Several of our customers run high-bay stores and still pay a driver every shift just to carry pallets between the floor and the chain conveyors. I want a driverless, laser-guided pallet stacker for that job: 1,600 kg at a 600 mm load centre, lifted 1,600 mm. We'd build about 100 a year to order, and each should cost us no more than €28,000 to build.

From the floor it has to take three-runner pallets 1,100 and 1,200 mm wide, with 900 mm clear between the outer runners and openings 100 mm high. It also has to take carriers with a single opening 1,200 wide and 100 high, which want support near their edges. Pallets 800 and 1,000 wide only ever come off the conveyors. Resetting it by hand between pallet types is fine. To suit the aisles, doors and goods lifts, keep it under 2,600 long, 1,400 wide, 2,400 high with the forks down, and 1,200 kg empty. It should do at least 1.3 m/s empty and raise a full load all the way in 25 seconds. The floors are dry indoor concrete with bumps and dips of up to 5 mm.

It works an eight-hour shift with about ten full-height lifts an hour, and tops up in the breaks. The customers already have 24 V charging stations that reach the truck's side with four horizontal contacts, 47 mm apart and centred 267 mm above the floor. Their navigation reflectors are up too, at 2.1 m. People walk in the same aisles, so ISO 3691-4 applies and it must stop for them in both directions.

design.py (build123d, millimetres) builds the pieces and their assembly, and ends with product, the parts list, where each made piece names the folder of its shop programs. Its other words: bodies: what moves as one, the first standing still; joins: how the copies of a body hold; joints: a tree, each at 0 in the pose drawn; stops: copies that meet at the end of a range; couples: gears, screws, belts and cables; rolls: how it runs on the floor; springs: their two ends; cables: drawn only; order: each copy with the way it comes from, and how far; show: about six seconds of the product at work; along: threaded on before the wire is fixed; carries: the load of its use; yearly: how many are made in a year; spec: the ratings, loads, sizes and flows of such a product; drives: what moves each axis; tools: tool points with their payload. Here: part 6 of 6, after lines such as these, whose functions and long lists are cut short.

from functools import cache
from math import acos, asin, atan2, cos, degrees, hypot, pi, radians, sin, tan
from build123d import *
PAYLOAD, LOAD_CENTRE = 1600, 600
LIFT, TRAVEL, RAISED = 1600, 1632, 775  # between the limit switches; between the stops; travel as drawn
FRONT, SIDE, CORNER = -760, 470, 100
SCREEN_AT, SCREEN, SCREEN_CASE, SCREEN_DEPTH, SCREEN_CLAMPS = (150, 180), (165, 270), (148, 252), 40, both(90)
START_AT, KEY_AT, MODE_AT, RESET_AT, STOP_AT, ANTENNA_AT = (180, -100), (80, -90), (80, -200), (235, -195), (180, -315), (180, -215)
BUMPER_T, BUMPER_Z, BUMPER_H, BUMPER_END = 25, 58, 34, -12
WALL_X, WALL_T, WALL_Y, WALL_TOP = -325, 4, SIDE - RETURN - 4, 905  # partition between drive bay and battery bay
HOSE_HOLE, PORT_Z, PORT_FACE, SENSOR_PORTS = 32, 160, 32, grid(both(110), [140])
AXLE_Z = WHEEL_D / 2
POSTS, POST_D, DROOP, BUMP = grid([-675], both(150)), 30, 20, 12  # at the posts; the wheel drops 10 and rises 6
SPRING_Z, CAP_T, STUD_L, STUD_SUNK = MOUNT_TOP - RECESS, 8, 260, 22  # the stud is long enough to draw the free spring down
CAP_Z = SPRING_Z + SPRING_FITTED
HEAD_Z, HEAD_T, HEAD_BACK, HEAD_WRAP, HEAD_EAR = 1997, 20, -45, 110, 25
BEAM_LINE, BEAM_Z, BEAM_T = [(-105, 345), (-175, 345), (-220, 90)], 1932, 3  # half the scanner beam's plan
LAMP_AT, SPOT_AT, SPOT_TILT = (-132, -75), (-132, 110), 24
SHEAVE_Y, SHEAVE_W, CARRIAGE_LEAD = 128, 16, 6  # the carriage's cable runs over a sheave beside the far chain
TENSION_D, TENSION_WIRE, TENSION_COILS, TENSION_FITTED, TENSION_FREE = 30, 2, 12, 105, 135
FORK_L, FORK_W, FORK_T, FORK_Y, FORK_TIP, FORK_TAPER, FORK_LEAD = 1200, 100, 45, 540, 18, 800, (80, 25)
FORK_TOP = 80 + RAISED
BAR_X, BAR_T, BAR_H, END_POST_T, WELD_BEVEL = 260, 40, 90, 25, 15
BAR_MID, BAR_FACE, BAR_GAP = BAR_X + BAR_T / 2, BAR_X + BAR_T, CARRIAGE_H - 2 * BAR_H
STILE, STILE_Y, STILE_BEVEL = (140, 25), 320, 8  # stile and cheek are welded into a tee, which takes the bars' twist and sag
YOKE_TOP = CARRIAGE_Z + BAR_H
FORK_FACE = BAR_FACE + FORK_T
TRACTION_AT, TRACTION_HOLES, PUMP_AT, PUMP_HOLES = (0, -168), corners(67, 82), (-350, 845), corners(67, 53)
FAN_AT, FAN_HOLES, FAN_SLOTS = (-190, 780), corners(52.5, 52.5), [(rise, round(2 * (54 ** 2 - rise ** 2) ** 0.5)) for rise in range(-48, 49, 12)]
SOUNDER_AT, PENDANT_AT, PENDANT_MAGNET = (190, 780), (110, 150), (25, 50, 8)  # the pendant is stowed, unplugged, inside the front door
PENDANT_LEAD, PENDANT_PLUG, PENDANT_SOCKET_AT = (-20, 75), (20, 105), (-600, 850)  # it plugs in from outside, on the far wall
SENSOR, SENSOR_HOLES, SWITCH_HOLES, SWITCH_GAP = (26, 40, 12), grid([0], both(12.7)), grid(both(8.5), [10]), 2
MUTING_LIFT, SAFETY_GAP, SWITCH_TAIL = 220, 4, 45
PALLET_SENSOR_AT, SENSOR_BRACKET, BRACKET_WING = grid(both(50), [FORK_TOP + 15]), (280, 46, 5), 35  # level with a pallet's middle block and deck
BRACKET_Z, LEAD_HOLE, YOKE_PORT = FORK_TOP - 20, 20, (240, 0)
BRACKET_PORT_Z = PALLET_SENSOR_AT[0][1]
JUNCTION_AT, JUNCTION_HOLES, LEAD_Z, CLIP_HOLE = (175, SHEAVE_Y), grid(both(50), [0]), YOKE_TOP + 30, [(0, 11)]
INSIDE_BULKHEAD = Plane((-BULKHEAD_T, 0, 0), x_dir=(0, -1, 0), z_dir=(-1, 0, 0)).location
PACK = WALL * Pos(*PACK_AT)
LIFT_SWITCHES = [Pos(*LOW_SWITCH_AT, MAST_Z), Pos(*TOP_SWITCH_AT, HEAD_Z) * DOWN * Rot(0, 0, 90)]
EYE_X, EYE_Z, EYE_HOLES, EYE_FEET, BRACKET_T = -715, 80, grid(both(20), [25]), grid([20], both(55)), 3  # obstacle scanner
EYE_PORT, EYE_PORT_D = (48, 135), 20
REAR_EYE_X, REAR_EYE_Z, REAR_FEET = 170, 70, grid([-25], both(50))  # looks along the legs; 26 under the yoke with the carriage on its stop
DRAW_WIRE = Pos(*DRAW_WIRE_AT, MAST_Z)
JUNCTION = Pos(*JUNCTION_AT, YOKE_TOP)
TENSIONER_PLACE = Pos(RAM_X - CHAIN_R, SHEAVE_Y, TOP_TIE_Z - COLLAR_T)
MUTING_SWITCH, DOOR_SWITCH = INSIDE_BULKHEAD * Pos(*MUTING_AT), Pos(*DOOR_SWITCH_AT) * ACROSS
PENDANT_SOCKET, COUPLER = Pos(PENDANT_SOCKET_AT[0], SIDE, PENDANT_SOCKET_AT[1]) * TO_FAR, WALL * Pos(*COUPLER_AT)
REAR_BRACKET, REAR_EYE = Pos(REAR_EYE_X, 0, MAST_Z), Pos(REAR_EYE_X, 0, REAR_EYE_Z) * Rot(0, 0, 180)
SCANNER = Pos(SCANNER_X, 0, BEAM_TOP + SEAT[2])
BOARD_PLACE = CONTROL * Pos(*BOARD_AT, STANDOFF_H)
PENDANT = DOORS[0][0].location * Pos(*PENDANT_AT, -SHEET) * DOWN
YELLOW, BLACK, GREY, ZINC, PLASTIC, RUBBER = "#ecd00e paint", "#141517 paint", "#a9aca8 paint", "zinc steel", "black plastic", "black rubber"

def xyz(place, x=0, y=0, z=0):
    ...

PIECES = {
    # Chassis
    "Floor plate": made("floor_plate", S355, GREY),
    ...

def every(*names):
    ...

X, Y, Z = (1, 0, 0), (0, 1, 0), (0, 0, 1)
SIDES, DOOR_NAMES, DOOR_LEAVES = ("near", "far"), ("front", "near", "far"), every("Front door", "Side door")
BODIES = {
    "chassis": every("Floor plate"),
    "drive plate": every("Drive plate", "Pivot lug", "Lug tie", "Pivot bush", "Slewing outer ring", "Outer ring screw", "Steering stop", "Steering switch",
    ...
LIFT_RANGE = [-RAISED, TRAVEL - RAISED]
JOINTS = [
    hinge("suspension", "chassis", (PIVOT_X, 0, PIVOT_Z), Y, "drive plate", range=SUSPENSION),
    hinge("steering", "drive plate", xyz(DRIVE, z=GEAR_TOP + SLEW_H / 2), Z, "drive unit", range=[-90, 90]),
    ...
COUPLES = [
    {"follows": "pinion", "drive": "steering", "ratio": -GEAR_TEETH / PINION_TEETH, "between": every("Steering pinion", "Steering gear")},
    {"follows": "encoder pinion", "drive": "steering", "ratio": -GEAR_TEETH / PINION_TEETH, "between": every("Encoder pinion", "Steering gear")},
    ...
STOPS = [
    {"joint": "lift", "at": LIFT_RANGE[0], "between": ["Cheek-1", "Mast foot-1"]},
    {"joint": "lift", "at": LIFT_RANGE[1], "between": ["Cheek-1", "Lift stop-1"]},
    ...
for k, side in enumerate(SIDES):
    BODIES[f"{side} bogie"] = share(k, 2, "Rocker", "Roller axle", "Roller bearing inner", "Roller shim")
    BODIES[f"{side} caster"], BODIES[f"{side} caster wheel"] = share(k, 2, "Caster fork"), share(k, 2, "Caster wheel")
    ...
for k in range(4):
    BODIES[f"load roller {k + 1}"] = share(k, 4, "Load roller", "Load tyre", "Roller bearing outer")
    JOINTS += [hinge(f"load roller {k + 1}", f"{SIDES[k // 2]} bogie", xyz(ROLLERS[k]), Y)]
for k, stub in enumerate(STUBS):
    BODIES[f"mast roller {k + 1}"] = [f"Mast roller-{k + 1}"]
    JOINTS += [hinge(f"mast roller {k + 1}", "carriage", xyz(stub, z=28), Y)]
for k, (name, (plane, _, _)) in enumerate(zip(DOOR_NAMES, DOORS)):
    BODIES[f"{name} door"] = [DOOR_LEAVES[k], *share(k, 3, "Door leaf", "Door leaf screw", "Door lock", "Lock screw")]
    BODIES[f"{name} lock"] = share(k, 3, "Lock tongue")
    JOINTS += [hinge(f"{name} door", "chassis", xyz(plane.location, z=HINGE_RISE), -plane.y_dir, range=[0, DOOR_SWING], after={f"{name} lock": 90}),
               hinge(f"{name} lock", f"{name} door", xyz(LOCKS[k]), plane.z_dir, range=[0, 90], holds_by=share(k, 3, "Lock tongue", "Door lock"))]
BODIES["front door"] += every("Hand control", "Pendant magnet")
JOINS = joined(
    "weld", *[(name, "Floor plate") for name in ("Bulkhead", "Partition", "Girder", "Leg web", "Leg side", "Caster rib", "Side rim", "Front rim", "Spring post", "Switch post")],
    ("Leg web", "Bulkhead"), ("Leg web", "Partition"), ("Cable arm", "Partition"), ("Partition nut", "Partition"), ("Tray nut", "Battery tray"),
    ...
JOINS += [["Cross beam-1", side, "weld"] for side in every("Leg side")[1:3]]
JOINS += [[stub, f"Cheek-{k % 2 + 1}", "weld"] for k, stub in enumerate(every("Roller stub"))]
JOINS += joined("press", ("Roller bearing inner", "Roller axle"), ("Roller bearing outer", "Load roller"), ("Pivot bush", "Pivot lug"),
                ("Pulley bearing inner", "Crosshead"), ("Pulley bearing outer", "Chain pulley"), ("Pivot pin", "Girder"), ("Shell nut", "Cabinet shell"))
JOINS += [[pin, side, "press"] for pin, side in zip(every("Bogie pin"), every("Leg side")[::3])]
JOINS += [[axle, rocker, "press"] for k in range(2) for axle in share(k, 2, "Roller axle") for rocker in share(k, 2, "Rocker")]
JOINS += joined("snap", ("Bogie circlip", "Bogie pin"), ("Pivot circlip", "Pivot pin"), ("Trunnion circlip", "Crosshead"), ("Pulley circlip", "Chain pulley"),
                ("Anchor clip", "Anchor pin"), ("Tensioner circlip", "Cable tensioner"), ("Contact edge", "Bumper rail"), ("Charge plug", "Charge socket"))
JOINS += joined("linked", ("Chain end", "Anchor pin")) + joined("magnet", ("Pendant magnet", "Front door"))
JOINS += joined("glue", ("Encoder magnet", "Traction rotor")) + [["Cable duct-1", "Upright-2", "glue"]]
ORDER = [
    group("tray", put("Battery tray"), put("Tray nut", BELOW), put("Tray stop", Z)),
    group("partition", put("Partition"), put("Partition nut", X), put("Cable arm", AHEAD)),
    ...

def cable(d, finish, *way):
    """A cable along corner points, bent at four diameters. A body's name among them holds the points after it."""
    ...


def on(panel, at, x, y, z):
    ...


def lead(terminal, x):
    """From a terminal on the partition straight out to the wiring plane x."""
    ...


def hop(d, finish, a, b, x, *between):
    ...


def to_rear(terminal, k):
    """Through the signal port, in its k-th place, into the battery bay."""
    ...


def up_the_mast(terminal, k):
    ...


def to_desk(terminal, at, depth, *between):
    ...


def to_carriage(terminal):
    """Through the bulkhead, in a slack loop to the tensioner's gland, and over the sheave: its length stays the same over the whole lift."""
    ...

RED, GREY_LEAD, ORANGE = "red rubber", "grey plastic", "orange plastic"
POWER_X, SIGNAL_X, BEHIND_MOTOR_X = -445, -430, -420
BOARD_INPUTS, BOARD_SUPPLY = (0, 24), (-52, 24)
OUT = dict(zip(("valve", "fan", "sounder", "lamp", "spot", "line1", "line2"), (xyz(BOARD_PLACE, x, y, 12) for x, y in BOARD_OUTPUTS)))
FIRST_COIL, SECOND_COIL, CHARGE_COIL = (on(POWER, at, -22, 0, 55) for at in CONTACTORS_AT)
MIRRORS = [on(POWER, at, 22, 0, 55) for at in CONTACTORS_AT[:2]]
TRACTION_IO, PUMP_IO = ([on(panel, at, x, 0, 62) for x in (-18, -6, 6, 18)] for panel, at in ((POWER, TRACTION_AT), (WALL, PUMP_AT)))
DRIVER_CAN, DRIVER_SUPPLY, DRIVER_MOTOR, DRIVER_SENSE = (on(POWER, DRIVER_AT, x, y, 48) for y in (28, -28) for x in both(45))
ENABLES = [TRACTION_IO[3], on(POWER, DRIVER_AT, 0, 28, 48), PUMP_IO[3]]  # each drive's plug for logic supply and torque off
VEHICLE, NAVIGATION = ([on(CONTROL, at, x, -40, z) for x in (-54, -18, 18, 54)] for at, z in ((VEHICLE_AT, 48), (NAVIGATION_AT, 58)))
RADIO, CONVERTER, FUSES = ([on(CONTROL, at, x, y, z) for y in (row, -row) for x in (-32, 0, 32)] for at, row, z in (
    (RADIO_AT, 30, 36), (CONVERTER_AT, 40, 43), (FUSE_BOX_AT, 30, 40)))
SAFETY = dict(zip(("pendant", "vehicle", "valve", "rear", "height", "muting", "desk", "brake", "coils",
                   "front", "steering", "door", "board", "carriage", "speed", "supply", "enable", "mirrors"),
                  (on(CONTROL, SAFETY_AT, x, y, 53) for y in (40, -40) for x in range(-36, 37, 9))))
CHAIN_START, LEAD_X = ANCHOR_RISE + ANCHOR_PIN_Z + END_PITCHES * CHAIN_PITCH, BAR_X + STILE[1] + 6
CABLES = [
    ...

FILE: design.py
    *[hop(4, GREY_LEAD, FUSES[k], plug, SIGNAL_X + 6, *way) for k, plug, way in zip((2, 2, 0), ENABLES, ([], [], [(200, PUMP_AT[1])]))],
    # CAN, Ethernet and logic lines
    *[hop(5, "blue plastic", a, b, SIGNAL_X + 6) for a, b in (
        (VEHICLE[2], NAVIGATION[0]), (NAVIGATION[1], RADIO[2]), (VEHICLE[2], DRIVER_CAN), (DRIVER_CAN, TRACTION_IO[0]), (VEHICLE[0], PUMP_IO[2]),
        (VEHICLE[0], SAFETY["vehicle"]), (VEHICLE[1], xyz(BOARD_PLACE, *BOARD_INPUTS, 12)))],
    # Outputs
    *[hop(5, GREY_LEAD, OUT[name], SAFETY["board"], SIGNAL_X) for name in ("valve", "line1", "line2")],
    *[hop(5, GREY_LEAD, SAFETY["coils"], coil, SIGNAL_X) for coil in (FIRST_COIL, SECOND_COIL)],
    *[hop(4, "yellow plastic", contact, SAFETY["mirrors"], SIGNAL_X) for contact in MIRRORS],
    *[hop(4, "yellow plastic", SAFETY["enable"], plug, SIGNAL_X + 6, *way) for plug, way in zip(ENABLES, ([], [], [(200, PUMP_AT[1])]))],
    hop(5, GREY_LEAD, SAFETY["valve"], xyz(PACK, 12, 0, 210), -570), hop(5, GREY_LEAD, PUMP_IO[0], xyz(PACK, -30, 0, 215), -570),
    cable(4, GREY_LEAD, *to_rear(OUT["fan"], 5), xyz(INSIDE_BULKHEAD, FAN_AT[0], 900, 14), on(INSIDE_BULKHEAD, FAN_AT, 0, 60, 14)),
    cable(4, GREY_LEAD, *to_rear(OUT["sounder"], 6), xyz(INSIDE_BULKHEAD, *SOUNDER_AT, 100), xyz(INSIDE_BULKHEAD, *SOUNDER_AT, 45)),
    *[cable(5, PLASTIC, *up_the_mast(OUT[name], k), (-15, y + 70, BEAM_Z - 40), (-65, y, BEAM_Z + 45), (x, y, BEAM_Z + 45), (x, y, BEAM_Z + 14))
      for k, (name, (x, y)) in enumerate((("lamp", LAMP_AT), ("spot", SPOT_AT)))],
    # Sensors on mast and carriage
    cable(6, PLASTIC, *up_the_mast(NAVIGATION[3], 2), (-15, 100, BEAM_Z - 34), (-58, 0, BEAM_Z), xyz(SCANNER, 97, 0, 16), xyz(SCANNER, 70, 0, 16)),
    cable(4, PLASTIC, *up_the_mast(VEHICLE[0], 3), (-15, 220, BEAM_Z - 26), (-40, 140, HEAD_Z - 6),
          xyz(LIFT_SWITCHES[1], 0, 40, 6), xyz(LIFT_SWITCHES[1], 0, 20, 6)),
    *[cable(4, PLASTIC, *to_rear(plug, k), (-45, y, 640), (-45, y, z), (35, y, z), *end) for k, plug, (y, z), end in zip((7, 8), (VEHICLE[1], SAFETY["height"]), SENSOR_PORTS, (
        [xyz(LIFT_SWITCHES[0], 0, 70, 6), xyz(LIFT_SWITCHES[0], 0, 20, 6)], [xyz(DRAW_WIRE, -10, -65, 25), xyz(DRAW_WIRE, -10, -35, 25)]))],
    cable(4, "yellow plastic", *to_rear(SAFETY["muting"], 11), *[xyz(MUTING_SWITCH, 0, y, SWITCH_TAIL + z) for y, z in ((450, 25), (0, 25), (0, 0))]),
    cable(4, "yellow plastic", *to_rear(SAFETY["rear"], 9), *[(x, SENSOR_PORTS[0][0], z) for x, z in (
        (-55, 640), (-55, SENSOR_PORTS[0][1] - 6), (REAR_EYE_X + 30, SENSOR_PORTS[0][1] - 6), (REAR_EYE_X + 30, REAR_EYE_Z + 20))], xyz(REAR_EYE, -30, 30, 20)),
    to_carriage(SAFETY["carriage"]),
    *[cable(4, PLASTIC, "carriage", xyz(JUNCTION, 25 + 8 * side, -25, 26), xyz(JUNCTION, 25 + 8 * side, -70, 26), (YOKE_PORT[0], 2.5 * side, YOKE_TOP + 26),
            (YOKE_PORT[0], 2.5 * side, BRACKET_PORT_Z), (BAR_X + 10, 2.5 * side, BRACKET_PORT_Z), (BAR_X + 10, y - side * SENSOR[1] / 2, BRACKET_PORT_Z))
      for side, (y, _) in zip((-1, 1), PALLET_SENSOR_AT)],
    # The forks' leads are drawn at their longest, and hang slack when the forks are set in.
    *[cable(4, PLASTIC, "carriage", xyz(JUNCTION, 42, 12 * side, 20), (LEAD_X, SHEAVE_Y + 12 * side, LEAD_Z), (LEAD_X, side * STILE_Y, LEAD_Z),
            f"{name} fork", (LEAD_X, side * FORK_Y, LEAD_Z), (BAR_FACE + 4, side * FORK_Y, LEAD_Z)) for side, name in zip((-1, 1), SIDES)],
    # Hand control, desk and stop circuit; the coiled lead is drawn as a short loop
    cable(6, PLASTIC, "front door", *[xyz(PENDANT, x, y, 20) for x, y in (PENDANT_LEAD, (PENDANT_LEAD[0], 220), (PENDANT_PLUG[0], 220), PENDANT_PLUG)]),
    *[cable(d, finish, *lead(terminal, -540), xyz(PENDANT_SOCKET, x, 0, -75), xyz(PENDANT_SOCKET, x, 0, -25))
      for d, finish, terminal, x in ((6, GREY_LEAD, VEHICLE[0], 3), (4, "yellow plastic", SAFETY["pendant"], -3))],
    cable(4, "yellow plastic", *lead(SAFETY["door"], SIGNAL_X), (SIGNAL_X, 150, 400), (WALL_X - 10, 150, 400), (WALL_X - 10, -205, 400), (WALL_X - 10, -205, 220),
          xyz(DOOR_SWITCH, z=300), xyz(DOOR_SWITCH, z=SWITCH_TAIL)),
    *[cable(5, GREY_LEAD, *to_desk(terminal, at, depth)) for terminal, at, depth in (
        (VEHICLE[0], SCREEN_AT, SCREEN_DEPTH), (VEHICLE[3], START_AT, 45), (VEHICLE[3], MODE_AT, 45), (SAFETY["desk"], RESET_AT, 45), (RADIO[1], ANTENNA_AT, 25))],
    cable(6, "yellow plastic", *to_desk(SAFETY["desk"], STOP_AT, 45, (-470, -200, 860), (-490, -315, 870))),
    *[cable(4, "yellow plastic", *lead(SAFETY["front"], -600), (-715, 225, 400), (-715, 225, 200), (-715, 130, 150), (EYE_X + 25, *EYE_PORT), *end) for end in (
        [(-740, *EYE_PORT), (-740, EYE_PORT[0], EYE_Z + 15), (-740, 30, EYE_Z + 15)],
        [(FRONT - 12, *EYE_PORT), (FRONT - 12, EYE_PORT[0], BUMPER_Z + BUMPER_H / 2)])],
]

WHEEL_TURN = degrees(1 / AXLE_Z)  # degrees of the drive wheel for a millimetre of travel
LOAD_POINT = [FORK_FACE + LOAD_CENTRE, 0, FORK_TOP]
product = {
    "name": "Laser-guided pallet stacker (forklift AGV)",
    "yearly": 100,
    "pieces": PIECES,
    "bodies": BODIES,
    "joins": JOINS,
    "joints": JOINTS,
    "stops": STOPS,
    "couples": COUPLES,
    "springs": [{"copy": copy, "from": ["drive plate", [x, y, SPRING_Z]], "to": ["chassis", [x, y, CAP_Z]]}
                for copy, (x, y) in zip(every("Drive spring"), POSTS)]
    + [{"copy": "Tensioner spring-1", "from": ["tensioner", xyz(TENSIONER_PLACE, z=-TENSION_FITTED)], "to": ["chassis", xyz(TENSIONER_PLACE)]}],
    "drives": [
        # 4.8 N m x 24 x 0.92; 3000 rpm gives 1.5 m/s. The controller limits the pull to 2.1 kN, the brake's force, which the tyre grips.
        {"joint": "traction", "by": every("Traction stator", "Traction rotor"), "rated": 105, "peak": 300, "speed": 750, "brake": True},
        # 1.27 N m x 40 x 5 x 0.8
        {"joint": "steering", "by": every("Steering stator", "Steering rotor"), "rated": 200, "peak": 500, "speed": 60},
        {"joint": "lift", "by": every("Cylinder barrel", "Cylinder rod"), "rated": 20000, "peak": 22000, "speed": 88, "brake": True},
    ],
    "tools": [{"on": "Fork-1", "at": LOAD_POINT, "payload_kg": PAYLOAD}],
    "rolls": {"along": list(X), "driven_by": "traction",
              "wheels": [["traction", "Drive tyre-1"], *[[f"{side} caster wheel", f"Caster wheel-{k + 1}"] for k, side in enumerate(SIDES)],
                         *[[f"load roller {k}", f"Load tyre-{k}"] for k in range(1, 5)]]},
    "carries": [{"on": every("Fork"), "newtons": round(9.81 * PAYLOAD)}],
    "cables": CABLES,
    "order": ORDER,
    # With the forks set inside the legs it takes three-runner pallets from the floor: 1100 x 1100 (ISO 6780, blocks of 100, 46 of play a side),
    # or 1200 wide (blocks of 145, 51 of play). The legs stand in line with the outer runners of pallets 800 and 1000 wide (EN 13698),
    # which it takes from conveyors and racks only. The wide setting, as drawn, suits carriers with an entry of 1200.
    "show": [
        {"move": {"lift": LIFT_RANGE[0]}, "seconds": 1},
        {"move": {"traction": round(900 * WHEEL_TURN)}, "seconds": 1.2},
        {"move": {"lift": LIFT_RANGE[0] + MUTING_LIFT + 30}, "seconds": 0.5},
        {"move": {"traction": 0}, "seconds": 1.2},
        {"move": {"lift": LIFT_RANGE[1], "steering": 90}, "seconds": 1.5},
        {"move": {"lift": 0, "steering": -60}, "seconds": 1},
        {"move": {"steering": 0}, "seconds": 0.4},
    ],
    "spec": {"grams": 880000, "volts": 24, "run_hours": 8,
             "work": [{"drive": "lift", "by": "fluid", "out": "lift", "travel": LIFT, "newtons": round(9.81 * PAYLOAD), "rated": 20000}]},
}
